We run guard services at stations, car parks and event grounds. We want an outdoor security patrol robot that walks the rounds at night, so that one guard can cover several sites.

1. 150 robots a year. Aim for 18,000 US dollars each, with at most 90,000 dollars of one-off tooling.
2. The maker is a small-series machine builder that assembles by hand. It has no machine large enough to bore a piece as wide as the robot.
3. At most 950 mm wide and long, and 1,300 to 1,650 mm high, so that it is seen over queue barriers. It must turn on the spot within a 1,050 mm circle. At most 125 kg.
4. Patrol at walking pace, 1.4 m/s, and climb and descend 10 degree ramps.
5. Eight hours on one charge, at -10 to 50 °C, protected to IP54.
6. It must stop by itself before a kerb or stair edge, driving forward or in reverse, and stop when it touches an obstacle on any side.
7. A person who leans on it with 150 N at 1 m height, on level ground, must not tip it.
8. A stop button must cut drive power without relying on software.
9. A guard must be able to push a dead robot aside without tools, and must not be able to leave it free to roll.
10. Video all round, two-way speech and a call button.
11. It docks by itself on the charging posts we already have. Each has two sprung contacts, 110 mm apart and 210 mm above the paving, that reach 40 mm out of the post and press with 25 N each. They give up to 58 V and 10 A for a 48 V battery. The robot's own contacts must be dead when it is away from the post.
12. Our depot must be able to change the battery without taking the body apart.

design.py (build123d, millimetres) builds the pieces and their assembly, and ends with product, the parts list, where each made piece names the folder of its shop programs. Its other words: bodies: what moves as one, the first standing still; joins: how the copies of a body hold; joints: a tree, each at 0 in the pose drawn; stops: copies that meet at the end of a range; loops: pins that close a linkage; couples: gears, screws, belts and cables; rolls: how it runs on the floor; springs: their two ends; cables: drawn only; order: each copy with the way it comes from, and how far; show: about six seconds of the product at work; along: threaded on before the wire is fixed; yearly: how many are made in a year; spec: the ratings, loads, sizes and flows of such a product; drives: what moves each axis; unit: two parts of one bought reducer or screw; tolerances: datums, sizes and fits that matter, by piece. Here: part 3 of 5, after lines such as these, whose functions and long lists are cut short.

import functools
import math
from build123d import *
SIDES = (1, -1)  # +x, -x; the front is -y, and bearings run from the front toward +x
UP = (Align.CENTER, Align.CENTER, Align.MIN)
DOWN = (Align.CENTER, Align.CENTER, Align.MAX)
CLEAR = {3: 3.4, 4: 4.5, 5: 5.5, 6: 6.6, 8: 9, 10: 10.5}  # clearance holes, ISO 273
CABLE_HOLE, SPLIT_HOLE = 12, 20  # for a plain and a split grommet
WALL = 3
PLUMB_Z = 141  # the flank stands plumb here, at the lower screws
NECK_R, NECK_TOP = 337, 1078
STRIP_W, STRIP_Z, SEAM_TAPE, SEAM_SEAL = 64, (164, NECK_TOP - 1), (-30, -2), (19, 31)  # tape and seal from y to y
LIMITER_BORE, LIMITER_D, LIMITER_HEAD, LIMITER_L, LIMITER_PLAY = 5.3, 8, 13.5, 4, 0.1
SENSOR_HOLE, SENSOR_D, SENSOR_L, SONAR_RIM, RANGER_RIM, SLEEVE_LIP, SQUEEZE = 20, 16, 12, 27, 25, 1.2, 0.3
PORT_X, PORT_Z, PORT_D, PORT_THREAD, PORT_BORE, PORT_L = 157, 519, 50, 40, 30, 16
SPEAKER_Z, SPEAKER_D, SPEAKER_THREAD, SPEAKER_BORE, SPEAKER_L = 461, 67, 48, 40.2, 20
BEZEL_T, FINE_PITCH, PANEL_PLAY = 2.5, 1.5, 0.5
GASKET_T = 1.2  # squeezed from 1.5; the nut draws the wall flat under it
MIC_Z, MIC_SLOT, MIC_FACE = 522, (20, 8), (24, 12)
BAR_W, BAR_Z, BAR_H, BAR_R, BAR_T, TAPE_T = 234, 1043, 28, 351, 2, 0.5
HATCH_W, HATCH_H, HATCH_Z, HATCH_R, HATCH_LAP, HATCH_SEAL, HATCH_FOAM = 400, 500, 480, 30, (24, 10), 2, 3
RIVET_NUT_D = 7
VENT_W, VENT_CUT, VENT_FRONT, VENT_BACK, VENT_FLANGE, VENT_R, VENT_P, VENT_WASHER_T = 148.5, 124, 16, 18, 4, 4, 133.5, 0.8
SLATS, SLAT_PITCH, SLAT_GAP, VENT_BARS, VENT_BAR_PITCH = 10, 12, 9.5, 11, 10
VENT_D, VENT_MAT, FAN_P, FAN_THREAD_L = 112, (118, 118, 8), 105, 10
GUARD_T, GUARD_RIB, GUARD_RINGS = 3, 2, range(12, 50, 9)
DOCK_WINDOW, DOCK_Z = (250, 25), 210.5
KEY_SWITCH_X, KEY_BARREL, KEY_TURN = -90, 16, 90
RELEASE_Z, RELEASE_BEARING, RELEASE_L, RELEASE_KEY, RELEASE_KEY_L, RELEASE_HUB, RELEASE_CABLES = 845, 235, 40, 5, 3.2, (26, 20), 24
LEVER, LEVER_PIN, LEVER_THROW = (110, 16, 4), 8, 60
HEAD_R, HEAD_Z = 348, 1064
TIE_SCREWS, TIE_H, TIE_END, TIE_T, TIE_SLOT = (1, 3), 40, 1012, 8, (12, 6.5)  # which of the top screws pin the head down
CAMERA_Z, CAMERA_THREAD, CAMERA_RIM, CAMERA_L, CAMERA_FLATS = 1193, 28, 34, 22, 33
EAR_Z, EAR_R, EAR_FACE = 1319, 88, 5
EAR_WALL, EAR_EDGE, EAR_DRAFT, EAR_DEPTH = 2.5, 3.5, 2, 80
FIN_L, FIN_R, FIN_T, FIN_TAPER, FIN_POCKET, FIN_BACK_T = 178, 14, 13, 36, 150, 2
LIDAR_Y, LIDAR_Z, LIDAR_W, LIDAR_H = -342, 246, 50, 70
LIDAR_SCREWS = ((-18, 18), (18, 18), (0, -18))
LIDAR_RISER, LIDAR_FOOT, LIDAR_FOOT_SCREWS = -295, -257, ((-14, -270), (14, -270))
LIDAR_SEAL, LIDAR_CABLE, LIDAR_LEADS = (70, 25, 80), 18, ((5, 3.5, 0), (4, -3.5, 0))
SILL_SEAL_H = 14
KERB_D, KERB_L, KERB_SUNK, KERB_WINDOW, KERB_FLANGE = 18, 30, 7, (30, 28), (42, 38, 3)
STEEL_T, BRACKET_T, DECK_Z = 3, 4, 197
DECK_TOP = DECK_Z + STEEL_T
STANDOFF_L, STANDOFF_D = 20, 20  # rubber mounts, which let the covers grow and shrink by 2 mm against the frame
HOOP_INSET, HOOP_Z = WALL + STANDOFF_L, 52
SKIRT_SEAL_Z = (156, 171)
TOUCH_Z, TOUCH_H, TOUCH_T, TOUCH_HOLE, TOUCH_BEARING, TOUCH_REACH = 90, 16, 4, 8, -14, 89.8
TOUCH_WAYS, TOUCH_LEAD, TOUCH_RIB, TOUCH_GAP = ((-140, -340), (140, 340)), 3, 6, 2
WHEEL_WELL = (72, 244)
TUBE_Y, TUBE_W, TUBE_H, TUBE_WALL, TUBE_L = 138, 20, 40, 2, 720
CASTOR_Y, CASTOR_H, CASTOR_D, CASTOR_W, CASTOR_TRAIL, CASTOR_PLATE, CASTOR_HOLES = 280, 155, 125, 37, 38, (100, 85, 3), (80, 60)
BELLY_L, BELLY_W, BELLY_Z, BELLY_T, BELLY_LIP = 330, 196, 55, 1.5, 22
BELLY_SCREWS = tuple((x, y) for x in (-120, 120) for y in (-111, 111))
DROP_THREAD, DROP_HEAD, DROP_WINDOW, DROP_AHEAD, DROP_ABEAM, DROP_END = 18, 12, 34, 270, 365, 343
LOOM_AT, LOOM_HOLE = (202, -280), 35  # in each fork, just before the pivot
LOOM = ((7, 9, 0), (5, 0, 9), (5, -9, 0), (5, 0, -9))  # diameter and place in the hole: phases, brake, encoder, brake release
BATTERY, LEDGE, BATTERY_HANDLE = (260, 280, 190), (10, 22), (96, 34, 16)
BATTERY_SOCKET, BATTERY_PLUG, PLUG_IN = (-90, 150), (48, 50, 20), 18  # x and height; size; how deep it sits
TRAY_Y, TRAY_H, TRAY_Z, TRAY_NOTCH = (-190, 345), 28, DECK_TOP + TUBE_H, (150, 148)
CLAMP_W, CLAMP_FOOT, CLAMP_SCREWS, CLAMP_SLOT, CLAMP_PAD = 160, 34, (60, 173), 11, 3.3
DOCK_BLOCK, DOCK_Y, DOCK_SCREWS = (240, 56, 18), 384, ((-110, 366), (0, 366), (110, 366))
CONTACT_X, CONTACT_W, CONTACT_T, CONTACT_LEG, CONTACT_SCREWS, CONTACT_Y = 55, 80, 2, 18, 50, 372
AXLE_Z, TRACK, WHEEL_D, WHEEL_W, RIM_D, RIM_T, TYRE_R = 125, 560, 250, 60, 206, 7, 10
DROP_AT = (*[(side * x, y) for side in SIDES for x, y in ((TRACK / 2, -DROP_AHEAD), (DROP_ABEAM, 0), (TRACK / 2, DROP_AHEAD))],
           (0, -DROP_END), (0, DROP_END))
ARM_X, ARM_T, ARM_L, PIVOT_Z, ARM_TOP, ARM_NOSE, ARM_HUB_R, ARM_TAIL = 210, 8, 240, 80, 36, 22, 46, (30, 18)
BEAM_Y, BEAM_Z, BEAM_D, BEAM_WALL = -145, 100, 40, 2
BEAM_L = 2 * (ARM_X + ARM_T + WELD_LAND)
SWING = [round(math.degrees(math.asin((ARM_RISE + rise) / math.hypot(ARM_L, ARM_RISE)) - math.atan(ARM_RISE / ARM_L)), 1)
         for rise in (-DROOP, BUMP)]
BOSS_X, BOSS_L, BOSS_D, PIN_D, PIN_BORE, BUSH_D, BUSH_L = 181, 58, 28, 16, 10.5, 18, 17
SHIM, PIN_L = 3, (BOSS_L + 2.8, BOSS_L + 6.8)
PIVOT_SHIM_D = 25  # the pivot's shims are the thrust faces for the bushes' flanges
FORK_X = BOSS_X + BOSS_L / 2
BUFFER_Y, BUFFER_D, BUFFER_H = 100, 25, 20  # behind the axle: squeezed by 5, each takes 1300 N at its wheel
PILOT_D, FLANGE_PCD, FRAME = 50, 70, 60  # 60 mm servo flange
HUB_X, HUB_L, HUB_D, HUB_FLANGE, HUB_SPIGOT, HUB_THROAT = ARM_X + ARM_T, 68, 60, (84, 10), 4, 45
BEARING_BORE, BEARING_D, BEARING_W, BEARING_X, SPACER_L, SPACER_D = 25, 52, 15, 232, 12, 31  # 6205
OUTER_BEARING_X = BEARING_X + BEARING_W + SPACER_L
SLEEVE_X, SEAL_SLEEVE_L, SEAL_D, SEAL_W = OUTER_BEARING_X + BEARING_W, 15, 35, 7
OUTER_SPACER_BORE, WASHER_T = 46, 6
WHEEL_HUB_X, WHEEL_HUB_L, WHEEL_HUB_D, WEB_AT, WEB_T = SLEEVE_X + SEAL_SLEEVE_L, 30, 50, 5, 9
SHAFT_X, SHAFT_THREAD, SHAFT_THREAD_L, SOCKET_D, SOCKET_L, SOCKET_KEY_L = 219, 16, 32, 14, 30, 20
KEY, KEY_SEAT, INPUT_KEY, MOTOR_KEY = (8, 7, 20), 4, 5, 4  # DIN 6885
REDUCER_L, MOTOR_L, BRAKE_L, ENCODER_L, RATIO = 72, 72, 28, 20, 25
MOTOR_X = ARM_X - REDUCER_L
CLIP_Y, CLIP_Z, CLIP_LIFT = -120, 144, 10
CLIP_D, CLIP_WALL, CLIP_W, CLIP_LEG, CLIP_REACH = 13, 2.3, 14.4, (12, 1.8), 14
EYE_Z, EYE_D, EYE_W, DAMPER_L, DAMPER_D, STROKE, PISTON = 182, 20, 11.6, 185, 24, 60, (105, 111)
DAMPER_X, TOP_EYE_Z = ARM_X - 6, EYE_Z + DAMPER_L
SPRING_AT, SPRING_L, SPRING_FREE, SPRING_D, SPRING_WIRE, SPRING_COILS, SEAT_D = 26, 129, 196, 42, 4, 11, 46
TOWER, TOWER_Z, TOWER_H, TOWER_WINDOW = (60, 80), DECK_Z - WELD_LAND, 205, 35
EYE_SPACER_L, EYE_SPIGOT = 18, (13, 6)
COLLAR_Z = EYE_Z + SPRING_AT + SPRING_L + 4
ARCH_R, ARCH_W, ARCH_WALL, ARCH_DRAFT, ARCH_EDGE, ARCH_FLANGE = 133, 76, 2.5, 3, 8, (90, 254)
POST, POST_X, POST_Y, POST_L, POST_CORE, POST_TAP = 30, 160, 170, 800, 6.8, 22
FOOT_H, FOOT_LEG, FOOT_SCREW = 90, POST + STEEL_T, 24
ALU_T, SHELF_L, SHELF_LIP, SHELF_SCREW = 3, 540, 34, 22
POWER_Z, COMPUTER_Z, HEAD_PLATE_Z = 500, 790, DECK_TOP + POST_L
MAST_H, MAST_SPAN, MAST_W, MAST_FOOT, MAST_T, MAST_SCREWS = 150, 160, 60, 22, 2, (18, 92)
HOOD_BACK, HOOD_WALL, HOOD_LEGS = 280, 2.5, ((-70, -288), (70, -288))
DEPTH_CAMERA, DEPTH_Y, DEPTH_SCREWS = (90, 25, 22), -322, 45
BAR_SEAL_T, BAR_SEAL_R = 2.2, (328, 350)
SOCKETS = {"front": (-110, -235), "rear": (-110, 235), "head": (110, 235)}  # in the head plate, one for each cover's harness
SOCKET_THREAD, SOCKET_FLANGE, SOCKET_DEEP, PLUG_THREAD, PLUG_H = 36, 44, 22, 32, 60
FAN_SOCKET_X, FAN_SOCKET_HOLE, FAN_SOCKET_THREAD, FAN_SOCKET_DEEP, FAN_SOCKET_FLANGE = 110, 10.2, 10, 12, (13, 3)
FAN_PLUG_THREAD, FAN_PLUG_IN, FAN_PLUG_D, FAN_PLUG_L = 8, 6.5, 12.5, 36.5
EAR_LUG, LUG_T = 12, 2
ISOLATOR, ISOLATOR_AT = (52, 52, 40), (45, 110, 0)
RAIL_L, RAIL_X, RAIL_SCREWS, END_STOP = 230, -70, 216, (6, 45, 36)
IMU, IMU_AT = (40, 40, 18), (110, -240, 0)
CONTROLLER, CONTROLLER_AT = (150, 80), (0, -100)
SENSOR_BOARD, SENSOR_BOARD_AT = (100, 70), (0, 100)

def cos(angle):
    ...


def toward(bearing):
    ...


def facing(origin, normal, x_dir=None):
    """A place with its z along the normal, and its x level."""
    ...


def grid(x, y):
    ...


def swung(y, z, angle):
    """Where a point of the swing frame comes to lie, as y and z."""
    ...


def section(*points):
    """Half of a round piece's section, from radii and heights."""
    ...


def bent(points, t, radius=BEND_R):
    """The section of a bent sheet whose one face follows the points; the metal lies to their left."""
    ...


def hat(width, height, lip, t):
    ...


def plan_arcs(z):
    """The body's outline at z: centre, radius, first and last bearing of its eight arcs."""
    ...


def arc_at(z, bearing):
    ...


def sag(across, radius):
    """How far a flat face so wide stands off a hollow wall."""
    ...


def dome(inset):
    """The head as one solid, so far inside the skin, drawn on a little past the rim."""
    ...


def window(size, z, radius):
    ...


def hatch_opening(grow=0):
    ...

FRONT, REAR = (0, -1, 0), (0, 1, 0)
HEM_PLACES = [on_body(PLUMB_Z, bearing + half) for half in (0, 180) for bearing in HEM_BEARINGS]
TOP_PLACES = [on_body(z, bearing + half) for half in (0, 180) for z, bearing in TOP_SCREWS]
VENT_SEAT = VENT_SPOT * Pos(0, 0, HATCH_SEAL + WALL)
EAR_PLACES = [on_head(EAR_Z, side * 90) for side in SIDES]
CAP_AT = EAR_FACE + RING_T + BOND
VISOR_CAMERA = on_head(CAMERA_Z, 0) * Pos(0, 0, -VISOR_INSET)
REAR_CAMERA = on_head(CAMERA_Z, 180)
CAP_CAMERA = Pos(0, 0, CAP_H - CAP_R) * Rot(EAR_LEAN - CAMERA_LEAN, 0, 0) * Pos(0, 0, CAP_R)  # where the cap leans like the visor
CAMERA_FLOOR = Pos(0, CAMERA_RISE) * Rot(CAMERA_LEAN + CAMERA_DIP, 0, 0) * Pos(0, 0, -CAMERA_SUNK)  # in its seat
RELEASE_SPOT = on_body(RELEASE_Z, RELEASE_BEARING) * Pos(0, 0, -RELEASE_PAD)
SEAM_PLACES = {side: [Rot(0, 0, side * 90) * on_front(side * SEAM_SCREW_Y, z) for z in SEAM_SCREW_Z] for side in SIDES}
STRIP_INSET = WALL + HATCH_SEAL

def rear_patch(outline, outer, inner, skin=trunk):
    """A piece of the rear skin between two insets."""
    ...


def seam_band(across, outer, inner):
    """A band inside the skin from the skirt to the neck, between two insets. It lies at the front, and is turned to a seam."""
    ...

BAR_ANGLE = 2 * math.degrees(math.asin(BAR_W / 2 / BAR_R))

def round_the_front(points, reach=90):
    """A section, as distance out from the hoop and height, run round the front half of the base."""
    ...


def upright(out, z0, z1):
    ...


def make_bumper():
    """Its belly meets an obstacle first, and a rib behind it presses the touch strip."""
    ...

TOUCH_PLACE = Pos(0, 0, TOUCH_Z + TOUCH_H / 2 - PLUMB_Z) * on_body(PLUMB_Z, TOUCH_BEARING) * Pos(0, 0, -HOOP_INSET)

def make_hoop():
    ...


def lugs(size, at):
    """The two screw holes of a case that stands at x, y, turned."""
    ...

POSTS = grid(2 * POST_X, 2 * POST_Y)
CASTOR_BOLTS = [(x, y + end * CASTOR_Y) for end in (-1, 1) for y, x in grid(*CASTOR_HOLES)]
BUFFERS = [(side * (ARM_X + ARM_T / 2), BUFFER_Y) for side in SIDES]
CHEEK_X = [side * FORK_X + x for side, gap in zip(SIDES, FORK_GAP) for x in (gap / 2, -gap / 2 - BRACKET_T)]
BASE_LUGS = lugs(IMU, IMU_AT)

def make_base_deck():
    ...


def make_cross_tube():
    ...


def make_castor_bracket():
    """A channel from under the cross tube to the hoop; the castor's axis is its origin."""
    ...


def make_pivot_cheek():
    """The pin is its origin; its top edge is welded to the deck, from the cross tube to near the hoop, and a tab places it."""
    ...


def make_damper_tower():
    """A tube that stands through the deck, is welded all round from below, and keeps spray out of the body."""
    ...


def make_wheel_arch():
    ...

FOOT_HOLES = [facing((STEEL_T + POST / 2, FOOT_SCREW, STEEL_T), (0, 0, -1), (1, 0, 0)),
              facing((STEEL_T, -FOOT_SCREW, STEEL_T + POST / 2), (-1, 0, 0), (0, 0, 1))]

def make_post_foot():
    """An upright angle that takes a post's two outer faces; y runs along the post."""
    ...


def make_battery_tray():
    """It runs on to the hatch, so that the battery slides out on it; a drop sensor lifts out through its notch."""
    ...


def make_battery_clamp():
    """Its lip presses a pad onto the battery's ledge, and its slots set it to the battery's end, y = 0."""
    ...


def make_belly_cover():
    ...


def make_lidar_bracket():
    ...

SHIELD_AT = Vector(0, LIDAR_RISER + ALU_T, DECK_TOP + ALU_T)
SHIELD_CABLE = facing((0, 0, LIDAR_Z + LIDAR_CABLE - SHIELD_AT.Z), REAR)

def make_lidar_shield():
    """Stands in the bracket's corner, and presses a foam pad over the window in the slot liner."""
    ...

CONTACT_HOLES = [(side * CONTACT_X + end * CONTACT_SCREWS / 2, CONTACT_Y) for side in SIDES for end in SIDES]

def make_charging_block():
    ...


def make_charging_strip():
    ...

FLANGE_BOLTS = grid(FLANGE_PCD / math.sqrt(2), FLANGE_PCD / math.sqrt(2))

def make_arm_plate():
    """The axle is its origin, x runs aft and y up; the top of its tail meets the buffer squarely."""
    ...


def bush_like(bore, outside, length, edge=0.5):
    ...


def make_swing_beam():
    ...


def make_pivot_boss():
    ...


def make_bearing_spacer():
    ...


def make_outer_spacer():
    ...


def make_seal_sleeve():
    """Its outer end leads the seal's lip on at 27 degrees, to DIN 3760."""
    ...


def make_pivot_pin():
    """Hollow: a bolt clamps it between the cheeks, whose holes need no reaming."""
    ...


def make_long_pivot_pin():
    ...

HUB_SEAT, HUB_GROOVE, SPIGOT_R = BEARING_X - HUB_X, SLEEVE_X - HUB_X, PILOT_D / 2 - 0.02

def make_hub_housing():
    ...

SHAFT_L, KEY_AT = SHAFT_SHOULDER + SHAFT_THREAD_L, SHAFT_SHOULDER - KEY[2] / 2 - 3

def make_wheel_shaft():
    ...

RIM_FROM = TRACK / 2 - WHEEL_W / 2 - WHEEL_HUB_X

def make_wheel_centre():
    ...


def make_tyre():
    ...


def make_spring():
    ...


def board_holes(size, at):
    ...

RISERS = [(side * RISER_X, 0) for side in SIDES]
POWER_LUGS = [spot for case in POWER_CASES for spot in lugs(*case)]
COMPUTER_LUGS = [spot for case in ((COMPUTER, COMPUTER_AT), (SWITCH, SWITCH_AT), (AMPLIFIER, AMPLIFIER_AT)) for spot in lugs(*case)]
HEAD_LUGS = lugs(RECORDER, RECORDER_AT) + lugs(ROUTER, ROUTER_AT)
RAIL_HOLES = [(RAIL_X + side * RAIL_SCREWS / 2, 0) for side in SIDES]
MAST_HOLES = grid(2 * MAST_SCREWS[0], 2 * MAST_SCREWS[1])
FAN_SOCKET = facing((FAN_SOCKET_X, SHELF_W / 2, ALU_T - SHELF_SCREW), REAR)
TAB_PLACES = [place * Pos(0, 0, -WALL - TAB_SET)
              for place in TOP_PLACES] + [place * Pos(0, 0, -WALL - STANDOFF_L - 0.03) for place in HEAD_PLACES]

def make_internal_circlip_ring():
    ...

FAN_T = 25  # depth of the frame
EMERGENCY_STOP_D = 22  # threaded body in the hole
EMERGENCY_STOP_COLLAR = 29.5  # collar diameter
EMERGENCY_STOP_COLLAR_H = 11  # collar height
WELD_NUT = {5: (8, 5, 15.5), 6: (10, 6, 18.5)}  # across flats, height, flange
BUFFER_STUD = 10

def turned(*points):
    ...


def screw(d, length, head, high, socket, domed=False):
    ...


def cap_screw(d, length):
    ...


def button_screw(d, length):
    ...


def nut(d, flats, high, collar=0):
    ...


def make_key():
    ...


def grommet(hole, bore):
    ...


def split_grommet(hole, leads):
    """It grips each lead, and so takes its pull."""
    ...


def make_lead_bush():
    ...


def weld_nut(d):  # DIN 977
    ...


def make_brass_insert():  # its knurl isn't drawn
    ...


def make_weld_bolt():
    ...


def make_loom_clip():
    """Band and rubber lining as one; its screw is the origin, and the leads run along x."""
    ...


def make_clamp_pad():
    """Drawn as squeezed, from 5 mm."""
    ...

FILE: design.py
def make_neck_filter():
    """Fills the gap under the head's rim but for the sensor bar; the warm air leaves through it."""
    gap = math.degrees(math.asin((BAR_W / 2 + BAR_SEAL_T) / NECK_R))
    with BuildPart() as strip:
        with BuildSketch(Plane.XZ.rotated((0, 0, gap - 90))):
            with Locations((NECK_R, HEAD_Z + 1)):
                Rectangle(HEAD_R - NECK_R, 7, align=(Align.MIN, Align.MIN))
        revolve(axis=Axis.Z, revolution_arc=360 - 2 * gap)
        add(dome(WALL), mode=Mode.INTERSECT)
    return strip.part


def make_tower_cap():
    with BuildPart() as cap:
        with BuildSketch():
            RectangleRounded(*TOWER, 2 * STEEL_T)
        extrude(amount=4)
        with BuildSketch():
            RectangleRounded(*[size - 2 * STEEL_T for size in TOWER], STEEL_T)
            offset(amount=-2, mode=Mode.SUBTRACT)
        extrude(amount=-12)
    return cap.part


def servo_flange(at, thick, bolt):
    with BuildPart() as flange:
        with BuildSketch(Plane.XY.offset(at)):
            RectangleRounded(FRAME, FRAME, 4)
            with Locations(*FLANGE_BOLTS):
                Circle(bolt / 2, mode=Mode.SUBTRACT)
        extrude(amount=thick)
    return flange.part


def make_reducer_housing():
    with BuildPart() as housing:
        add([servo_flange(0, 9, 5), servo_flange(REDUCER_L - 18, 18, 5)])
        Cylinder(FRAME / 2 - 0.5, REDUCER_L, align=UP)
        Cylinder(SPIGOT_R, 3, align=DOWN)
        revolve(section((0, -3), (7.1, -3), (7.1, 5), (24, 5), (24, 31), (12.1, 31), (12.1, REDUCER_L - 3), (PILOT_D / 2, REDUCER_L - 3),
                        (PILOT_D / 2, REDUCER_L), (0, REDUCER_L)), Axis.Z, mode=Mode.SUBTRACT)
    return housing.part


def make_reducer_output():
    with BuildPart() as carrier:
        revolve(section((0, -34), (6.5, -34), (6.98, -33.5), (6.98, 5.1), (23.9, 5.1), (23.9, 30.9), (0, 30.9)), Axis.Z)
        with Locations((0, 0, -20)):
            Box(9, INPUT_KEY - 0.04, 16, align=(Align.MIN, Align.CENTER, Align.CENTER))
    return carrier.part


def make_reducer_input():
    with BuildPart() as sun:
        revolve(section((0, 31.1), (12, 31.1), (12, REDUCER_L - 4), (5.5, REDUCER_L - 4), (5.5, REDUCER_L - 24),
                        (0, REDUCER_L - 24)), Axis.Z)
        with Locations((0, 0, REDUCER_L - 24)):
            Box(7.3, MOTOR_KEY, 20, align=(Align.MIN, Align.CENTER, Align.MIN), mode=Mode.SUBTRACT)
    return sun.part


MOTOR_PLUGS = (MOTOR_L - 16, MOTOR_L + BRAKE_L / 2, MOTOR_L + BRAKE_L + ENCODER_L / 2, MOTOR_L + 4)
PLUG_OUT = 40


def motor_plug(z, d):
    return Solid.make_cylinder(d / 2, PLUG_OUT - 21, Plane((21, 0, z), z_dir=(1, 0, 0)))


def make_motor_stator():
    with BuildPart() as case:
        add(servo_flange(0, 8, CLEAR[5]))
        with BuildSketch():
            RegularPolygon(FRAME / 2 - 0.5, 8, major_radius=False, rotation=22.5)
        extrude(amount=MOTOR_L)
        Cylinder(SPIGOT_R, 2.8, align=DOWN)
        add(motor_plug(MOTOR_PLUGS[0], 18))
        revolve(section((0, -3), (5.6, -3), (5.6, 14), (18.5, 14), (18.5, 54), (4.1, 54), (4.1, MOTOR_L), (0, MOTOR_L)), Axis.Z,
                mode=Mode.SUBTRACT)
    return case.part


def make_motor_rotor():
    tail = MOTOR_L + BRAKE_L + 14
    with BuildPart() as rotor:
        revolve(section((0, -24), (5, -24), (5.5, -23.5), (5.5, 14.1), (18, 14.1), (18, 53.9), (4, 53.9), (4, tail), (0, tail)), Axis.Z)
        with Locations((0, 0, -14)):
            Box(7, MOTOR_KEY - 0.04, 16, align=(Align.MIN, Align.CENTER, Align.CENTER))
    return rotor.part


def make_motor_brake():
    a, b = MOTOR_L, MOTOR_L + BRAKE_L
    return turned((4.1, a), (28, a), (28, a + 4), (24, a + 4), (24, a + 7), (28, a + 7), (28, b - 1), (27, b),
                  (4.1, b)) + motor_plug(MOTOR_PLUGS[1], 10) + motor_plug(MOTOR_PLUGS[3], 7)


def make_motor_encoder():
    a, b = MOTOR_L + BRAKE_L, MOTOR_L + BRAKE_L + ENCODER_L
    return turned((4.1, a), (24, a), (24, b - 2), (22, b), (0, b), (0, a + 15), (4.1, a + 15)) + motor_plug(MOTOR_PLUGS[2], 12)


EXTENSION = (Vector(0, TOP_EYE_Z) - swung(0, EYE_Z, SWING[0])).length - DAMPER_L  # the damper's own stop ends the droop


def damper_eye(z, bore):
    return Location((-EYE_W / 2, 0, z), (0, 90, 0)) * bush_like(bore + 0.05, EYE_D, EYE_W, 0)


def make_damper_rod():
    seat, bore, (low, top) = SPRING_AT, SPRING_D / 2 - SPRING_WIRE - 0.5, PISTON
    return damper_eye(0, 10) + turned((0, 7), (5, 7), (5, seat - 4), (SEAT_D / 2, seat - 4), (SEAT_D / 2, seat), (bore, seat),
                                      (bore, seat + 4), (4, seat + 4), (4, low), (9.9, low), (9.9, top), (0, top))


def make_damper_body():
    r, low, top = DAMPER_D / 2, PISTON[0] - EXTENSION, PISTON[1] + STROKE - EXTENSION
    return damper_eye(DAMPER_L, EYE_SPIGOT[0]) + turned((4.05, low - 7), (r, low - 7), (r, DAMPER_L - 14), (5, DAMPER_L - 14),
                                                        (5, DAMPER_L - 8), (0, DAMPER_L - 8), (0, top), (10, top), (10, low), (4.05, low))


def make_eye_spacer():
    """Its spigot sits in the damper's eye, so that it goes up the tower with it."""
    d, length = EYE_SPIGOT
    return turned((5.15, -length), (d / 2, -length), (d / 2, 0), (8, 0), (8, EYE_SPACER_L), (5.15, EYE_SPACER_L))


def make_preload_collar():
    bore = SPRING_D / 2 - SPRING_WIRE - 0.5
    with BuildPart() as collar:
        revolve(section((DAMPER_D / 2, -4), (bore, -4), (bore, 0), (SEAT_D / 2, 0), (SEAT_D / 2, 8), (DAMPER_D / 2, 8)), Axis.Z)
        with Locations(*[facing(toward(bearing) * SEAT_D / 2 + Vector(0, 0, 4), toward(bearing)) for bearing in range(0, 360, 30)]):
            Cylinder(2, 12, mode=Mode.SUBTRACT)  # for a tommy bar
    return collar.part


CASTOR_AXLE = Location((-CASTOR_TRAIL, 0, CASTOR_D / 2 - CASTOR_H), (90, 0, 0))


def make_castor_plate():
    with BuildPart() as plate:
        Box(*CASTOR_PLATE, align=DOWN)
        fillet(plate.edges().filter_by(Axis.Z), 7.5)
        with Locations(*grid(*CASTOR_HOLES)):
            Hole(CLEAR[8] / 2)
        revolve(section((0, -3), (23, -3), (29.5, -8), (6, -8), (6, -17.2), (9, -17.2), (6, -20), (0, -20)), Axis.Z)  # ball race and king pin
    return plate.part


def make_castor_fork():
    with BuildPart() as fork:
        extrude(Plane.YZ * bent([(25, -CASTOR_H), (25, -14), (-25, -14), (-25, -CASTOR_H)], 3), amount=CASTOR_D, both=True)
        with BuildSketch(Plane.XZ) as cheek:
            low = CASTOR_AXLE.position.Z - 14
            Polygon((32, -14), (-32, -14), (-CASTOR_TRAIL - 15, low), (-CASTOR_TRAIL + 8, low), (32, -25), align=None)
            fillet(cheek.vertices().group_by(Axis.Y)[0], 9)
        extrude(amount=CASTOR_D, both=True, mode=Mode.INTERSECT)
        with Locations((0, 0, -14)):
            Cone(32, 29.5, 5.9, align=UP)
            Cylinder(6.1, 20, mode=Mode.SUBTRACT)
        with Locations(CASTOR_AXLE):
            Cylinder(5, 66)
    return fork.part


def make_castor_wheel():
    with BuildPart() as wheel:
        with Locations(CASTOR_AXLE):
            Cylinder(CASTOR_D / 2, CASTOR_W)
        fillet(wheel.edges().filter_by(GeomType.CIRCLE), 6)
        with Locations(CASTOR_AXLE * Pos(0, 0, CASTOR_W / 2), CASTOR_AXLE * Pos(0, 0, -CASTOR_W / 2)):
            Cylinder(42, 20, mode=Mode.SUBTRACT)
        with Locations(CASTOR_AXLE):
            Cylinder(11, 43.6)
            Cylinder(5.1, 90, mode=Mode.SUBTRACT)
    return wheel.part


PLUG_SEAT = Pos(BATTERY_SOCKET[0], BATTERY[1] / 2 - PLUG_IN, BATTERY_SOCKET[1])


def make_battery_plug():
    wide, length, high = BATTERY_PLUG
    with BuildPart() as plug:
        Box(wide, length, high, align=(Align.CENTER, Align.MIN, Align.CENTER))
        chamfer(plug.edges().filter_by(Axis.Y).group_by(Axis.Z)[-1], 5)  # so it fits one way only
        with BuildSketch(Plane.YZ):  # the barb of its latch
            Polygon((5, high / 2), (9, high / 2), (9, high / 2 + 0.6), align=None)
        extrude(amount=5, both=True)
    return plug.part


def make_battery():
    """Its handle and its shrouded socket face the hatch."""
    wide, out, bar = BATTERY_HANDLE
    with BuildPart() as pack:
        Box(*BATTERY, align=UP)
        fillet(pack.edges().filter_by(Axis.Z), 10)
        Box(CLAMP_W + 20, BATTERY[1] + 2 * LEDGE[0], LEDGE[1], align=UP)  # hold-down ledges
        with BuildSketch(Plane.XY.offset(BATTERY[2] / 2)):
            with Locations((0, BATTERY[1] / 2)):
                RectangleRounded(wide, 2 * out, 12)
                offset(amount=-8, mode=Mode.SUBTRACT)
        extrude(amount=bar)
        add(PLUG_SEAT * make_battery_plug(), mode=Mode.SUBTRACT)
    return pack.part


TERMINAL = (12, 16)  # depth and height of a case's terminal strip


def case(size, fins=0, round_body=False):
    """A bought electric unit: a foot with two lugs, its case, and a terminal strip on the -y side."""
    length, width, height = size
    with BuildPart() as unit:
        Box(length + 2 * EAR_LUG, min(width, 30), LUG_T, align=UP)
        if round_body:
            Box(length, width, height / 3, align=UP)
            Cylinder(0.46 * width, height, align=UP)
        else:
            Box(length, width, height, align=UP)
        with Locations((0, -(width + TERMINAL[0]) / 2)):
            Box(0.9 * length, *TERMINAL, align=UP)
        if fins:
            with Locations((0, 0, height)):
                with GridLocations(length / (fins + 1), 0, fins, 1):
                    Box(0.6 * length / (fins + 1), width, height / 4, align=DOWN, mode=Mode.SUBTRACT)
        with Locations(*lugs(size, (0, 0, 0))):
            Hole(CLEAR[4] / 2)
    return unit.part


def make_isolator():
    with BuildPart() as switch:
        add(case(ISOLATOR, round_body=True))
        with Locations((0, 0, ISOLATOR[2])):
            Box(10, 42, 16, align=UP)
    return switch.part


LEVER_PLACE = Pos(0, 0, RELEASE_HUB[1] + 0.2) * Rot(0, 0, -90)


def make_release_body():
    """A cam in its threaded barrel pulls both cables; a rib keys it in the wall."""
    r, flange, (hub, high), top = SPEAKER_THREAD / 2, SPEAKER_D / 2, RELEASE_HUB, RELEASE_HUB[1] + LEVER[2] + 0.4
    with BuildPart() as body:
        revolve(section((0, -RELEASE_L), (r, -RELEASE_L), (r, 0), (flange, 0), (flange, BEZEL_T), (hub / 2, 2 * BEZEL_T), (hub / 2, high),
                        (LEVER_PIN / 2, high), (LEVER_PIN / 2, top), (7, top), (6, top + 2), (0, top + 2)), Axis.Z)
        with Locations((0, r)):
            Cylinder(RELEASE_KEY / 2, RELEASE_KEY_L, align=DOWN)
    return body.part


def make_release_gasket():
    with BuildPart() as gasket:
        add(bush_like(SPEAKER_THREAD, SPEAKER_D - 1, GASKET_T, 0))
        with Locations((0, SPEAKER_THREAD / 2)):
            Hole(RELEASE_KEY / 2)
    return gasket.part


def make_release_lever():
    length, wide, thick = LEVER
    with BuildPart() as lever:
        with BuildSketch():
            SlotCenterPoint(((length - wide) / 2, 0), (0, 0), wide)
            Circle(LEVER_PIN / 2 + 0.05, mode=Mode.SUBTRACT)
        extrude(amount=thick)
    return lever.part


def make_key_switch_body():
    r, collar, high, deep = EMERGENCY_STOP_D / 2, EMERGENCY_STOP_COLLAR / 2, EMERGENCY_STOP_COLLAR_H, 13
    return turned((0, -deep), (r, -deep), (r, 0), (collar, 0), (collar, high - 1), (collar - 1, high), (KEY_BARREL / 2 + 0.05, high),
                  (KEY_BARREL / 2 + 0.05, -6), (0, -6))


def make_key_switch_barrel():
    with BuildPart() as barrel:
        with Locations((0, 0, EMERGENCY_STOP_COLLAR_H)):
            Cylinder(KEY_BARREL / 2, EMERGENCY_STOP_COLLAR_H + 5.9, align=DOWN)
            Box(2, 9, 16, mode=Mode.SUBTRACT)
    return barrel.part


def make_cover_socket():
    r, nose = SOCKET_THREAD / 2, PLUG_THREAD / 2
    return turned((0, -SOCKET_DEEP), (r, -SOCKET_DEEP), (r, 0), (SOCKET_FLANGE / 2, 0), (SOCKET_FLANGE / 2, 3), (nose, 3), (nose, 18), (0, 18))


def make_cover_plug():
    r = PLUG_THREAD / 2
    return turned((r, 5), (r + 4, 5), (r + 4, 26), (r, 28), (r, PLUG_H - 8), (r - 3, PLUG_H), (0, PLUG_H), (0, 18), (r, 18))


def make_fan_socket():
    r, bore, (flange, high) = FAN_SOCKET_THREAD / 2, FAN_PLUG_THREAD / 2, FAN_SOCKET_FLANGE
    floor = high - FAN_PLUG_IN - PANEL_PLAY
    return turned((0, -FAN_SOCKET_DEEP), (r, -FAN_SOCKET_DEEP), (r, 0), (flange / 2, 0), (flange / 2, high), (bore, high), (bore, floor), (0, floor))


def make_fan_plug():
    nose, r = FAN_PLUG_THREAD / 2, FAN_PLUG_D / 2
    return turned((0, -FAN_PLUG_IN), (nose, -FAN_PLUG_IN), (nose, 0), (r, 0), (r, FAN_PLUG_L - r), (nose, FAN_PLUG_L), (0, FAN_PLUG_L))


RAIL_H = 7.5


def make_rail():  # TS 35 to EN 60715
    with BuildPart() as rail:
        extrude(Plane.YZ * hat(27, RAIL_H, 4, 1), amount=RAIL_L / 2, both=True)
        with GridLocations(RAIL_SCREWS, 0, 2, 1):
            Hole(CLEAR[4] / 2)
    return rail.part


def rail_unit(width, length, height):
    with BuildPart() as unit:
        with BuildSketch(Plane.YZ):
            half = [(17.5, RAIL_H), (17.5, RAIL_H - 1), (16, RAIL_H - 1), (16, 4), (length / 2, 4), (length / 2, height - 16),
                    (length / 2 - 16, height - 16), (length / 2 - 16, height)]
            Polygon(*half, *[(-y, z) for y, z in half[::-1]], align=None)
        extrude(amount=width / 2, both=True)
    return unit.part


def make_lidar():
    with BuildPart() as lidar:
        Box(LIDAR_W, LIDAR_W, 36, align=UP)
        fillet(lidar.edges().filter_by(Axis.Z), 4)
        revolve(section((0, 36), (23, 36), (20, LIDAR_H - 10), (22, LIDAR_H - 10), (21, LIDAR_H), (0, LIDAR_H)), Axis.Z)
        with Locations(*LIDAR_SCREWS):
            Cylinder(1.5, 7, align=UP, mode=Mode.SUBTRACT)
    return lidar.part


def make_lidar_seal():
    """Drawn at its free thickness: the slot liner squeezes it by 7 mm."""
    with BuildPart() as seal:
        Box(*LIDAR_SEAL, align=(Align.CENTER, Align.MAX, Align.MIN))
        with Locations(facing((0, 0, LIDAR_CABLE), FRONT)):
            Hole(SPLIT_HOLE / 2 + 1.5)
    return seal.part


def make_sill_seal():
    """Closes the liner's window under the lidar's shelf; squeezed like the pad above it."""
    with BuildPart() as seal:
        Box(LIDAR_SEAL[0], LIDAR_SEAL[1] - ALU_T, SILL_SEAL_H, align=(Align.CENTER, Align.MAX, Align.MAX))
        Box(LIDAR_W, 4 * LIDAR_SEAL[1], ALU_T, align=DOWN, mode=Mode.SUBTRACT)
    return seal.part


def make_bar_seal():
    """Drawn at its free thickness: the notches in the neck and the head squeeze it by a third."""
    with BuildPart() as seal:
        with BuildSketch(Plane.XZ):
            RectangleRounded(BAR_W + 2 * BAR_SEAL_T, BAR_H + 2 * BAR_SEAL_T, BAR_SEAL_T + 2)
            Rectangle(BAR_W, BAR_H, mode=Mode.SUBTRACT)
        extrude(amount=BAR_R)
        Cylinder(BAR_SEAL_R[1], 2 * BAR_H, mode=Mode.INTERSECT)
        Cylinder(BAR_SEAL_R[0], 2 * BAR_H, mode=Mode.SUBTRACT)
    return seal.part


def seam_seal(side):
    """Drawn at its free thickness: the rear shell squeezes it by a third, however wide the seam stands."""
    return seam_band([side * y for y in SEAM_SEAL], STRIP_INSET - HATCH_FOAM, STRIP_INSET)


def seam_tape(side):
    return seam_band([side * y for y in SEAM_TAPE], WALL, STRIP_INSET)


def make_skirt_seal():
    """Round the hoop; drawn as the shell squeezes it, from 28 mm."""
    with BuildPart() as seal:
        add(round_the_front(upright(STANDOFF_L + SQUEEZE, *SKIRT_SEAL_Z)))
    return seal.part


def make_dock_seal():
    """A collar, stretched over the charging block and its strips, and squeezed in the shell's window."""
    with BuildSketch() as outline:
        add(window([size + 2 for size in DOCK_WINDOW], DOCK_Z, 5))
        with Locations((0, DECK_TOP + DOCK_BLOCK[2] / 2)):
            Rectangle(DOCK_BLOCK[0] - 2 * SQUEEZE, DOCK_BLOCK[2] - 2 * SQUEEZE, mode=Mode.SUBTRACT)
        with Locations(*[(side * CONTACT_X, DECK_TOP + DOCK_BLOCK[2]) for side in SIDES]):
            Rectangle(CONTACT_W, 2 * CONTACT_T, mode=Mode.SUBTRACT)
    return rear_patch(outline.sketch, 1, 11)


def make_arch_tape():
    with BuildPart() as tape:
        with BuildSketch():
            Rectangle(*ARCH_FLANGE)
            RectangleRounded(ARCH_W, WHEEL_WELL[1], ARCH_EDGE, mode=Mode.SUBTRACT)
        extrude(amount=TAPE_T)
    return tape.part


def make_window_tape():
    with BuildPart() as tape:
        with BuildSketch():
            Circle(BAR_R - BAR_T)
            Circle(BAR_R - BAR_T - TAPE_T, mode=Mode.SUBTRACT)
            Rectangle(BAR_W - 2, BAR_R, align=(Align.CENTER, Align.MAX), mode=Mode.INTERSECT)
        extrude(amount=BAR_H)
        with Locations((0, -BAR_R, BAR_H / 2)):
            Box(BAR_W - 4 * HOOD_WALL, BAR_R, BAR_H - 2 * HOOD_WALL, mode=Mode.SUBTRACT)
    return tape.part


def make_depth_camera():
    with BuildPart() as camera:
        Box(*DEPTH_CAMERA, align=UP)
        fillet(camera.edges().filter_by(Axis.Y), 8)
        with Locations(*[facing((x, -DEPTH_CAMERA[1] / 2, DEPTH_CAMERA[2] / 2), FRONT) for x in (-30, -12, 18, 32)]):
            Cylinder(4.5, 3, mode=Mode.SUBTRACT)
        with GridLocations(DEPTH_SCREWS, 0, 2, 1):
            Cylinder(1.5, 5, align=UP, mode=Mode.SUBTRACT)
    return camera.part


def make_camera():
    r, rim = CAMERA_THREAD / 2, CAMERA_RIM / 2
    return turned((0, -CAMERA_L - 4), (4, -CAMERA_L - 4), (4, -CAMERA_L), (r, -CAMERA_L), (r, 0), (rim, 0), (rim - 1.5, 2), (r - 2, 2),
                  (r - 2, 0.5), (r - 1, 0.5), (r - 1, -3), (0, -3))


def make_camera_lens():
    r = CAMERA_THREAD / 2 - 1
    return turned((0, -3), (r, -3), (r, 0.5), (7, 0.5), (4, 1.7), (0, 2))


def range_head(centre):
    r, back = SENSOR_D / 2, SLEEVE_LIP - SENSOR_L
    return turned((0, back - 3), (4, back - 3), (4, back), (r - 0.6, back), (r, back + 1), (r, SLEEVE_LIP), (centre, SLEEVE_LIP),
                  (centre - 0.5, SLEEVE_LIP - 0.5), (0, SLEEVE_LIP - 0.5))


def make_microphone():
    with BuildPart() as mic:
        with BuildSketch():
            SlotOverall(*MIC_FACE)
        extrude(amount=1.2)
        with BuildSketch():
            SlotOverall(*[size - PANEL_PLAY for size in MIC_SLOT])
        extrude(amount=-10)
        with Locations((0, 0, 1.2)):
            with GridLocations(5, 0, 3, 1):
                Cylinder(1, 2, mode=Mode.SUBTRACT)
    return mic.part


def make_microphone_tape():
    with BuildPart() as tape:
        with BuildSketch():
            SlotOverall(*MIC_FACE)
            SlotOverall(*MIC_SLOT, mode=Mode.SUBTRACT)
        extrude(amount=-TAPE_T)
    return tape.part


def make_touch_strip():
    with BuildPart() as strip:
        add(round_the_front(upright(TOUCH_T, TOUCH_Z, TOUCH_Z + TOUCH_H), reach=TOUCH_REACH))
    return strip.part


def make_hatch_seal():
    """Drawn at its free thickness: the hatch squeezes it by a third."""
    return rear_patch(hatch_opening(6) - hatch_opening(), -HATCH_FOAM, 0)


def vent_rim(thick):
    with BuildPart() as rim:
        with BuildSketch():
            RectangleRounded(VENT_W, VENT_W, VENT_R)
            RectangleRounded(VENT_CUT - 1, VENT_CUT - 1, VENT_R, mode=Mode.SUBTRACT)
            with Locations(*grid(VENT_P, VENT_P)):
                Circle(CLEAR[4] / 2, mode=Mode.SUBTRACT)
        extrude(amount=thick)
    return rim.part


def make_vent_housing():
    """The mat lies on its bars, and the fan on its back."""
    with BuildPart() as housing:
        with BuildSketch(Plane.XY.offset(-VENT_BACK)):
            RectangleRounded(VENT_CUT - 1, VENT_CUT - 1, VENT_R)
            Circle(VENT_D / 2, mode=Mode.SUBTRACT)
        extrude(amount=VENT_BACK + VENT_FLANGE)
        add(vent_rim(VENT_FLANGE))
        with Locations((0, 0, VENT_FLANGE - VENT_MAT[2])):
            Box(*VENT_MAT, align=UP, mode=Mode.SUBTRACT)
            with GridLocations(VENT_BAR_PITCH, 0, VENT_BARS, 1):
                Box(GUARD_RIB, VENT_MAT[1], GUARD_T, align=DOWN)
        with Locations(*standing(grid(FAN_P, FAN_P), -VENT_BACK)):
            Cylinder(2, FAN_THREAD_L, align=UP, mode=Mode.SUBTRACT)
    return housing.part


def make_vent_louvre():
    """It unclips for a new mat. Its slats fall outward, and the lowest gap drains the mat's pocket."""
    deep, wide = VENT_FRONT - VENT_FLANGE, VENT_MAT[0]
    with BuildPart() as louvre:
        with BuildSketch():
            RectangleRounded(VENT_W, VENT_W, VENT_R)
        extrude(amount=deep)
        chamfer(louvre.edges().group_by(Axis.Z)[-1], 2)
        with BuildSketch(Plane.YZ):
            with Locations(*[(k * SLAT_PITCH - wide / 2, 0) for k in range(SLATS)]):
                Polygon((0, 0), (SLAT_GAP, 0), (SLAT_GAP - SLAT_PITCH, deep), (-SLAT_PITCH, deep), align=None)
        extrude(amount=wide / 2, both=True, mode=Mode.SUBTRACT)
        with Locations(*grid(VENT_P, VENT_P)):
            Cylinder(CLEAR[4], 3, align=UP, mode=Mode.SUBTRACT)  # over the screws' heads
    return louvre.part


def make_vent_filter():
    with BuildPart() as mat:
        Box(*VENT_MAT, align=UP)
    return mat.part


def make_fin_antenna():
    with BuildPart() as antenna:
        Box(14, 76, 1, align=DOWN)
    return antenna.part


def make_rubber_buffer():
    return turned((0, -BUFFER_H), (BUFFER_D / 2, -BUFFER_H), (BUFFER_D / 2, 0), (3, 0), (3, BUFFER_STUD), (0, BUFFER_STUD))


def make_pivot_bush():
    return turned((PIN_D / 2 + 0.02, 1 - BUSH_L), (BUSH_D / 2, 1 - BUSH_L), (BUSH_D / 2, 0), (12, 0), (12, 1), (PIN_D / 2 + 0.02, 1))


def make_bearing_outer_ring():
    return turned((17, 0.5), (23, 0.5), (23, 0), (BEARING_D / 2, 0), (BEARING_D / 2, BEARING_W), (23, BEARING_W), (23, BEARING_W - 0.5),
                  (17, BEARING_W - 0.5))


def make_hub_seal():
    return turned((SEAL_D / 2, 0), (BEARING_D / 2, 0), (BEARING_D / 2, SEAL_W), (23.5, SEAL_W), (23.5, 2), (20, 2), (20, 6),
                  (SEAL_D / 2, 5))


def make_eye_screw():
    return screw(10, 12, 16, 7, 5) + turned((0, -25), (4, -25), (4, -11), (0, -11))


def make_drop_sensor():
    return turned((0, -30), (DROP_THREAD / 2, -30), (DROP_THREAD / 2, 0), (12, 0), (12, DROP_HEAD - 3), (4, DROP_HEAD), (0, DROP_HEAD))


def make_kerb_sensor():
    r = KERB_D / 2
    return turned((0, -KERB_L - 8), (4, -KERB_L - 8), (r + 3, -KERB_L - 4), (r + 3, -KERB_L), (r, -KERB_L), (r, -0.5), (r - 0.5, 0), (0, 0))


def make_satellite_antenna():
    return turned((0, -14), (6, -14), (6, 0), (32, 0), (32, 10), (22, 20), (0, 23))


def make_long_range_sensor():
    return turned((0, -24), (PORT_BORE / 2 - 0.1, -24), (PORT_BORE / 2 - 0.1, 2), (13, 2), (12, 1), (0, 1))


def make_loudspeaker():
    return turned((0, -22), (14, -22), (14, -12), (20, -4), (20, 0), (17.5, 0), (7, -6), (0, -4))


def make_rivet_nut():
    head = HATCH_SEAL - 0.05  # the hatch is screwed down on it
    return turned((0, -15), (RIVET_NUT_D / 2, -15), (RIVET_NUT_D / 2, 0), (5, 0), (5, head), (2.5, head), (2.5, -13.5), (0, -13.5))


# Places of the copies
FLIP = Rot(180, 0, 0)
HALVES = [Rot(0, 0, 0), Rot(0, 0, 180)]


def outboard(x, y=0, z=AXLE_Z):
    return [facing((side * x, y, z), (side, 0, 0), REAR) for side in SIDES]


def inboard(x, y=0, z=AXLE_Z):
    return [facing((side * x, y, z), (-side, 0, 0), REAR) for side in SIDES]


def standing(spots, z):
    return [Pos(x, y, z) * Rot(0, 0, turn[0] if turn else 0) for x, y, *turn in spots]


def hanging(spots, z):
    return [Pos(x, y, z) * FLIP for x, y in spots]


def lifted(places, z):
    return [place * Pos(0, 0, z) for place in places]


def behind(places, depth):
    return [place * Pos(0, 0, -depth) * FLIP for place in places]


def bolted(places):
    return [place * Pos(x, y) for place in places for x, y in FLANGE_BOLTS]


def panel_nut(place, z, flats):
    """A nut behind the body's wall, its corners on the hollow side."""
    return place * Pos(0, 0, -WALL - sag(flats / cos(30), arc_at(z, 0)[1] - WALL)) * FLIP


HEAD_PLATE_TOP = HEAD_PLATE_Z + ALU_T
BATTERY_Z = TRAY_Z + STEEL_T
CASTOR_PLACES = [Pos(0, end * CASTOR_Y, CASTOR_H) * Rot(0, 0, -90) for end in (-1, 1)]
DAMPER_PLACES = [Pos(side * DAMPER_X, 0, EYE_Z) for side in SIDES]
ARCH_PLACES = [Pos(side * TRACK / 2, 0, DECK_TOP) for side in SIDES]
TOWER_PLACES = [Pos(side * DAMPER_X, 0, TOWER_Z) for side in SIDES]

BEARING_PLACES = outboard(BEARING_X) + outboard(OUTER_BEARING_X)
FOOT_PLACES = [Plane((x + math.copysign(POST / 2 + STEEL_T, x), y + math.copysign(POST / 2 + STEEL_T, y), DECK_TOP + FOOT_H / 2),
                     (-x, 0, 0), (0, -y, 0)).location for x, y in POSTS]
SLOT_PLACES = [foot * hole for foot in FOOT_PLACES
               for hole in FOOT_HOLES] + [facing((x, y - math.copysign(POST / 2, y), z - SHELF_SCREW), (0, -y, 0))
                                          for z in (POWER_Z, COMPUTER_Z) for x, y in POSTS]
BOARD_POSTS = standing(board_holes(CONTROLLER, CONTROLLER_AT), POWER_Z) + standing(board_holes(SENSOR_BOARD, SENSOR_BOARD_AT), COMPUTER_Z)
CASE_SCREWS = [lifted(standing(BASE_LUGS, DECK_TOP), LUG_T),
               lifted(standing(POWER_LUGS, POWER_Z), LUG_T) + standing(RAIL_HOLES, POWER_Z + 1),
               lifted(standing(COMPUTER_LUGS, COMPUTER_Z), LUG_T), lifted(standing(HEAD_LUGS + MAST_HOLES, HEAD_PLATE_TOP), LUG_T)]
CAMERA_SEATS = [VISOR_CAMERA, REAR_CAMERA, *[cap * CAP_CAMERA for cap in lifted(EAR_PLACES, CAP_AT)]]
CAMERA_FLOORS = [seat * CAMERA_FLOOR for seat in CAMERA_SEATS]
CAMERA_PLACES = lifted(CAMERA_FLOORS, GASKET_T)
LEFT_SEAM, RIGHT_SEAM = (Rot(0, 0, side * 90) for side in SIDES)
SEAM_SCREWS = [place for side in SIDES for place in SEAM_PLACES[side]]
BAR_PLACE = facing(toward(-BAR_ANGLE / 2) * BAR_R + Vector(0, 0, BAR_Z + BAR_H / 2), -toward(-BAR_ANGLE / 2), toward(90 - BAR_ANGLE / 2))
FIN_ANTENNAS = [ear * Pos(0, FIN_POCKET - 44, EAR_FACE - EAR_WALL) for ear in EAR_PLACES]
MAST_TOP = HEAD_PLATE_TOP + MAST_H
HOOP_NUTS = behind(HEM_PLACES, HOOP_INSET + STEEL_T + sag(WELD_NUT[5][2], plan_arcs(PLUMB_Z)[0][1] - HOOP_INSET))
TOUCH_PLACES = [half * TOUCH_PLACE for half in HALVES]
TOWER_FACES = outboard(DAMPER_X + TOWER[0] / 2, 0, TOP_EYE_Z) + inboard(DAMPER_X - TOWER[0] / 2, 0, TOP_EYE_Z)
VENT_PLACE = VENT_SEAT * Pos(0, 0, GASKET_T)
FAN_PLACE = VENT_PLACE * Pos(0, 0, -VENT_BACK - FAN_T)
FAN_SOCKET_PLACE = Pos(0, 0, POWER_Z - ALU_T) * FAN_SOCKET
FAN_PLUG_PLACE = FAN_SOCKET_PLACE * Pos(0, 0, FAN_SOCKET_FLANGE[1])
MOTOR_PLACES = [place * Rot(0, 0, 180) for place in inboard(MOTOR_X)]  # their plugs face the pivot
LOOM_PLACES = [Pos(side * LOOM_AT[0], LOOM_AT[1], DECK_Z) * half for side, half in zip(SIDES, HALVES)]
CLIP_PLACES = [facing((side * ARM_X, CLIP_Y, CLIP_Z - CLIP_REACH), (-side, 0, 0)) for side in SIDES]
DECK_NUTS = [hanging(BASE_LUGS, DECK_Z), hanging(POWER_LUGS + RAIL_HOLES, POWER_Z - ALU_T),
             hanging(COMPUTER_LUGS, COMPUTER_Z - ALU_T), hanging(HEAD_LUGS + MAST_HOLES, HEAD_PLATE_Z)]
CHEEK_PLACES = [facing((x, -ARM_L, PIVOT_Z), (1, 0, 0), REAR) for x in CHEEK_X]
KEY_PLACES = [place * facing((BEARING_BORE / 2 - KEY_SEAT, 0, KEY_AT), (1, 0, 0), (0, 0, 1)) for place in outboard(SHAFT_X)]
CLAMP_PLACES = standing(grid(2 * CLAMP_SCREWS[0], 2 * CLAMP_SCREWS[1]), BATTERY_Z + STEEL_T)
RISER_PLACES = [place for z in (POWER_Z, COMPUTER_Z, HEAD_PLATE_TOP) for place in standing(RISERS, z - ALU_T)]
DEPTH_PLACES = hanging([(side * DEPTH_SCREWS / 2, DEPTH_Y) for side in SIDES], BAR_Z)
PIN_ENDS = [ends(FORK_X + way * length / 2, -ARM_L, PIVOT_Z)[k] for ends, way in ((inboard, -1), (outboard, 1)) for k, length in enumerate(PIN_L)]
FORK_FACES = lifted(PIN_ENDS, SHIM + BRACKET_T)
STANDOFF_PLACES = lifted(HEM_PLACES, -HOOP_INSET) + TAB_PLACES[len(TOP_PLACES):]
SHELL_SEATS = lifted(HEM_PLACES, -WALL) + TAB_PLACES[: len(TOP_PLACES)] + lifted(TAB_PLACES[len(TOP_PLACES):], STANDOFF_L)
TIE_SEATS = [len(HEM_PLACES) + k for k in TIE_SCREWS]
PLAIN_SEATS = [k for k in range(len(SHELL_SEATS)) if k not in TIE_SEATS]
SHELL_HEADS = lifted(SHELL_SEATS, LIMITER_L)
SOCKET_PLACES = standing(SOCKETS.values(), HEAD_PLATE_TOP)
RELEASE_PLACE = RELEASE_SPOT * Pos(0, 0, GASKET_T)
BATTERY_PLUG_PLACE = Pos(0, 0, BATTERY_Z) * PLUG_SEAT

if __name__ == "__main__":

    def at(places, piece):
        return [place * piece for place in places]

    assembly = Compound(children=[
        make_base_deck().moved(Pos(0, 0, DECK_Z)),  # Base deck-1
        *at(HALVES, make_hoop()),  # Hoop
        *at([Pos(0, end * TUBE_Y, DECK_TOP + TUBE_H / 2) for end in (-1, 1)], make_cross_tube()),  # Cross tube
        *at([half * Pos(0, CASTOR_Y, CASTOR_H) for half in HALVES[::-1]], make_castor_bracket()),  # Castor bracket
        *at(CHEEK_PLACES, make_pivot_cheek()),  # Pivot cheek
        *at(TOWER_PLACES, make_damper_tower()),  # Damper tower
        *at(lifted(TOWER_PLACES, TOWER_H), make_tower_cap()),  # Tower cap
        *at(ARCH_PLACES, make_arch_tape()),  # Arch tape
        *at(lifted(ARCH_PLACES, TAPE_T), make_wheel_arch()),  # Wheel arch
        *at(FOOT_PLACES, make_post_foot()),  # Post foot
        Pos(0, 0, TRAY_Z) * make_battery_tray(),  # Battery tray-1
        *at(HALVES, make_bumper()),  # Bumper
        *at(HALVES, make_touch_strip()),  # Touch strip
        *at(HALVES, make_skirt_seal()),  # Skirt seal
        Pos(0, 0, BELLY_Z) * make_belly_cover(),  # Belly cover-1
        *at(hanging(BELLY_SCREWS, DECK_Z - BELLY_T), button_screw(5, 10)),  # Belly screw
        *at(standing(LIDAR_FOOT_SCREWS, SHIELD_AT.Z + ALU_T), button_screw(5, 16)),  # Bracket screw
        *at(standing(BELLY_SCREWS, DECK_TOP) + hanging(LIDAR_FOOT_SCREWS + DOCK_SCREWS, DECK_Z) + HOOP_NUTS, weld_nut(5)),  # Weld nut M5
        *at(standing(BUFFERS, DECK_TOP) + behind(CLAMP_PLACES, 2 * STEEL_T), weld_nut(6)),  # Weld nut M6
        *at(LOOM_PLACES, split_grommet(LOOM_HOLE, LOOM)),  # Base grommet
        *at(standing(TOUCH_WAYS, DECK_Z), grommet(CABLE_HOLE, TOUCH_LEAD)),  # Small grommet
        *at(behind(TOUCH_PLACES, STEEL_T), make_lead_bush()),  # Lead bush
        Pos(SHIELD_AT) * SHIELD_CABLE * split_grommet(SPLIT_HOLE, LIDAR_LEADS),  # Lidar grommet-1
        *at([facing((side * DAMPER_X, TOWER[1] / 2 - STEEL_T, COLLAR_Z), REAR) for side in SIDES], grommet(TOWER_WINDOW, 0)),  # Blind grommet
        *at(CASTOR_PLACES, make_castor_plate()),  # Castor plate
        *at(CASTOR_PLACES, make_castor_fork()),  # Castor fork
        *at(CASTOR_PLACES, make_castor_wheel()),  # Castor wheel
        *at(standing(CASTOR_BOLTS, CASTOR_H + BRACKET_T), make_weld_bolt()),  # Castor bolt
        *at(hanging(CASTOR_BOLTS, CASTOR_H - CASTOR_PLATE[2]), nut(8, 13, 6.8, 2.4)),  # Castor nut
        *at(standing(BUFFERS, DECK_Z), make_rubber_buffer()),  # Rubber buffer
        *at([facing((x, 0, AXLE_Z), (1, 0, 0), REAR) for x in (ARM_X, -ARM_X - ARM_T)], make_arm_plate()),  # Arm plate
        facing((-BEAM_L / 2, BEAM_Y, BEAM_Z), (1, 0, 0), REAR) * make_swing_beam(),  # Swing beam-1
        *at(outboard(BOSS_X, -ARM_L, PIVOT_Z), make_pivot_boss()),  # Pivot boss
        *at(outboard(BOSS_X + BOSS_L, -ARM_L, PIVOT_Z) + inboard(BOSS_X, -ARM_L, PIVOT_Z), make_pivot_bush()),  # Pivot bush
        PIN_ENDS[0] * FLIP * make_pivot_pin(),  # Pivot pin-1
        PIN_ENDS[1] * FLIP * make_long_pivot_pin(),  # Long pivot pin-1
        *at(PIN_ENDS, bush_like(10.2, PIVOT_SHIM_D, SHIM, 0)),  # Pivot shims
        *at(behind(TOWER_FACES, STEEL_T), bush_like(10.2, 16, SHIM, 0)),  # Tower shims
        *at(FORK_FACES, bush_like(10.5, 20, 2, 0)),  # Pivot washer
        *at(lifted(FORK_FACES[:2], 2), cap_screw(10, 100)),  # Pivot bolt
        *at(lifted(FORK_FACES[2:], 2), nut(10, 16, 8.4, 2.6)),  # Pivot nut
        *at(outboard(HUB_X), make_hub_housing()),  # Hub housing
        *at(bolted(outboard(HUB_X + HUB_FLANGE[1])), cap_screw(5, 25)),  # Hub screw
        *at(BEARING_PLACES, bush_like(BEARING_BORE, 33.6, BEARING_W, 0)),  # Bearing inner ring
        *at(BEARING_PLACES, make_bearing_outer_ring()),  # Bearing outer ring
        *at(outboard(BEARING_X + BEARING_W), make_bearing_spacer()),  # Bearing spacer
        *at(outboard(BEARING_X + BEARING_W), make_outer_spacer()),  # Outer spacer
        *at(outboard(SLEEVE_X + 0.1), make_internal_circlip_ring()),  # Hub circlip
        *at(outboard(SLEEVE_X), make_seal_sleeve()),  # Seal sleeve
        *at(inboard(HUB_X + HUB_L), make_hub_seal()),  # Hub seal
        *at(outboard(SHAFT_X), make_wheel_shaft()),  # Wheel shaft
        *at(KEY_PLACES, make_key()),  # Wheel key
        *at(outboard(WHEEL_HUB_X), make_wheel_centre()),  # Wheel centre
        *at(outboard(WHEEL_HUB_X + RIM_FROM), make_tyre()),  # Tyre
        *at(outboard(WHEEL_HUB_X + WHEEL_HUB_L), bush_like(17, 45, WASHER_T, 0)),  # Wheel washer
        *at(outboard(WHEEL_HUB_X + WHEEL_HUB_L + WASHER_T), nut(SHAFT_THREAD, 24, 14.8, 4.8)),  # Wheel nut
        *at(inboard(ARM_X), make_reducer_housing()),  # Reducer housing
        *at(inboard(ARM_X), make_reducer_output()),  # Reducer output
        *at(inboard(ARM_X), make_reducer_input()),  # Reducer input
        *at(MOTOR_PLACES, make_motor_stator()),  # Motor stator
        *at(inboard(MOTOR_X), make_motor_rotor()),  # Motor rotor
        *at(MOTOR_PLACES, make_motor_brake()),  # Motor brake
        *at(MOTOR_PLACES, make_motor_encoder()),  # Motor encoder
        *at(bolted(inboard(MOTOR_X - 8)), cap_screw(5, 25)),  # Motor screw
        *at(CLIP_PLACES, bush_like(5.3, 10, CLIP_LIFT, 0)),  # Clip spacer
        *at(lifted(CLIP_PLACES, CLIP_LIFT), make_loom_clip()),  # Loom clip
        *at(lifted(CLIP_PLACES, CLIP_LIFT + CLIP_LEG[1]), button_screw(5, 20)),  # Clip screw, thread lock
        *at(DAMPER_PLACES, make_damper_rod()),  # Damper rod
        *at(DAMPER_PLACES, make_damper_body()),  # Damper body
        *at(lifted(DAMPER_PLACES, SPRING_AT), make_spring()),  # Spring
        *at(lifted(DAMPER_PLACES, SPRING_AT + SPRING_L), make_preload_collar()),  # Preload collar
        *at(inboard(ARM_X - 12, 0, EYE_Z), make_eye_screw()),  # Eye screw
        *at(TOWER_FACES, bush_like(10.5, 20, 2, 0)),  # Tower washer
        *at(lifted(TOWER_FACES[:2], 2), cap_screw(10, 80)),  # Tower bolt
        *at(lifted(TOWER_FACES[2:], 2), nut(10, 16, 8.4, 2.6)),  # Tower nut
        *at(outboard(DAMPER_X + 6, 0, TOP_EYE_Z) + inboard(DAMPER_X - 6, 0, TOP_EYE_Z), make_eye_spacer()),  # Eye spacer
        Pos(0, 0, BATTERY_Z) * make_battery(),  # Battery-1
        BATTERY_PLUG_PLACE * make_battery_plug(),  # Battery plug-1
        *at([half * Pos(0, BATTERY[1] / 2, BATTERY_Z) for half in HALVES], make_battery_clamp()),  # Battery clamp
        *at([half * Pos(0, (BATTERY[1] + LEDGE[0]) / 2, BATTERY_Z + LEDGE[1]) for half in HALVES], make_clamp_pad()),  # Clamp pad
        Pos(0, LIDAR_RISER, DECK_TOP) * make_lidar_bracket(),  # Lidar bracket-1
        Pos(0, LIDAR_Y, LIDAR_Z) * make_lidar(),  # Lidar-1
        Pos(SHIELD_AT) * make_lidar_shield(),  # Lidar shield-1
        Pos(0, SHIELD_AT.Y, LIDAR_Z) * make_lidar_seal(),  # Lidar seal-1
        Pos(0, LIDAR_RISER, LIDAR_Z) * make_sill_seal(),  # Sill seal-1
        *at(hanging([(x, y + LIDAR_Y) for x, y in LIDAR_SCREWS], LIDAR_Z - ALU_T), button_screw(3, 8)),  # Lidar screw
        *at(standing([IMU_AT], DECK_TOP), case(IMU)),  # Inertial unit
        RELEASE_PLACE * make_release_body(),  # Brake release body-1
        RELEASE_PLACE * LEVER_PLACE * make_release_lever(),  # Brake release lever-1
        RELEASE_SPOT * make_release_gasket(),  # Brake release gasket-1
        RELEASE_SPOT * Pos(0, 0, -WALL) * FLIP * nut(SPEAKER_THREAD, 55, 6),  # Brake release nut-1
        *at(standing(DROP_AT, DECK_TOP), make_drop_sensor()),  # Drop sensor
        *at(hanging(DROP_AT, DECK_Z), nut(DROP_THREAD, 24, 4)),  # Drop sensor nut
        Pos(0, DOCK_Y, DECK_TOP) * make_charging_block(),  # Charging block-1
        *at(standing(CONTACT_HOLES, DECK_TOP + DOCK_BLOCK[2]), make_brass_insert()),  # Brass insert
        *at(standing(DOCK_SCREWS, DECK_TOP + DOCK_BLOCK[2]), cap_screw(5, 25)),  # Block screw, thread lock
        *at([Pos(side * CONTACT_X, CONTACT_Y, DECK_TOP + DOCK_BLOCK[2]) for side in SIDES], make_charging_strip()),  # Charging strip
        *at(standing(CONTACT_HOLES, DECK_TOP + DOCK_BLOCK[2] + CONTACT_T), button_screw(4, 12)),  # Terminal screw
        make_dock_seal(),  # Dock seal-1
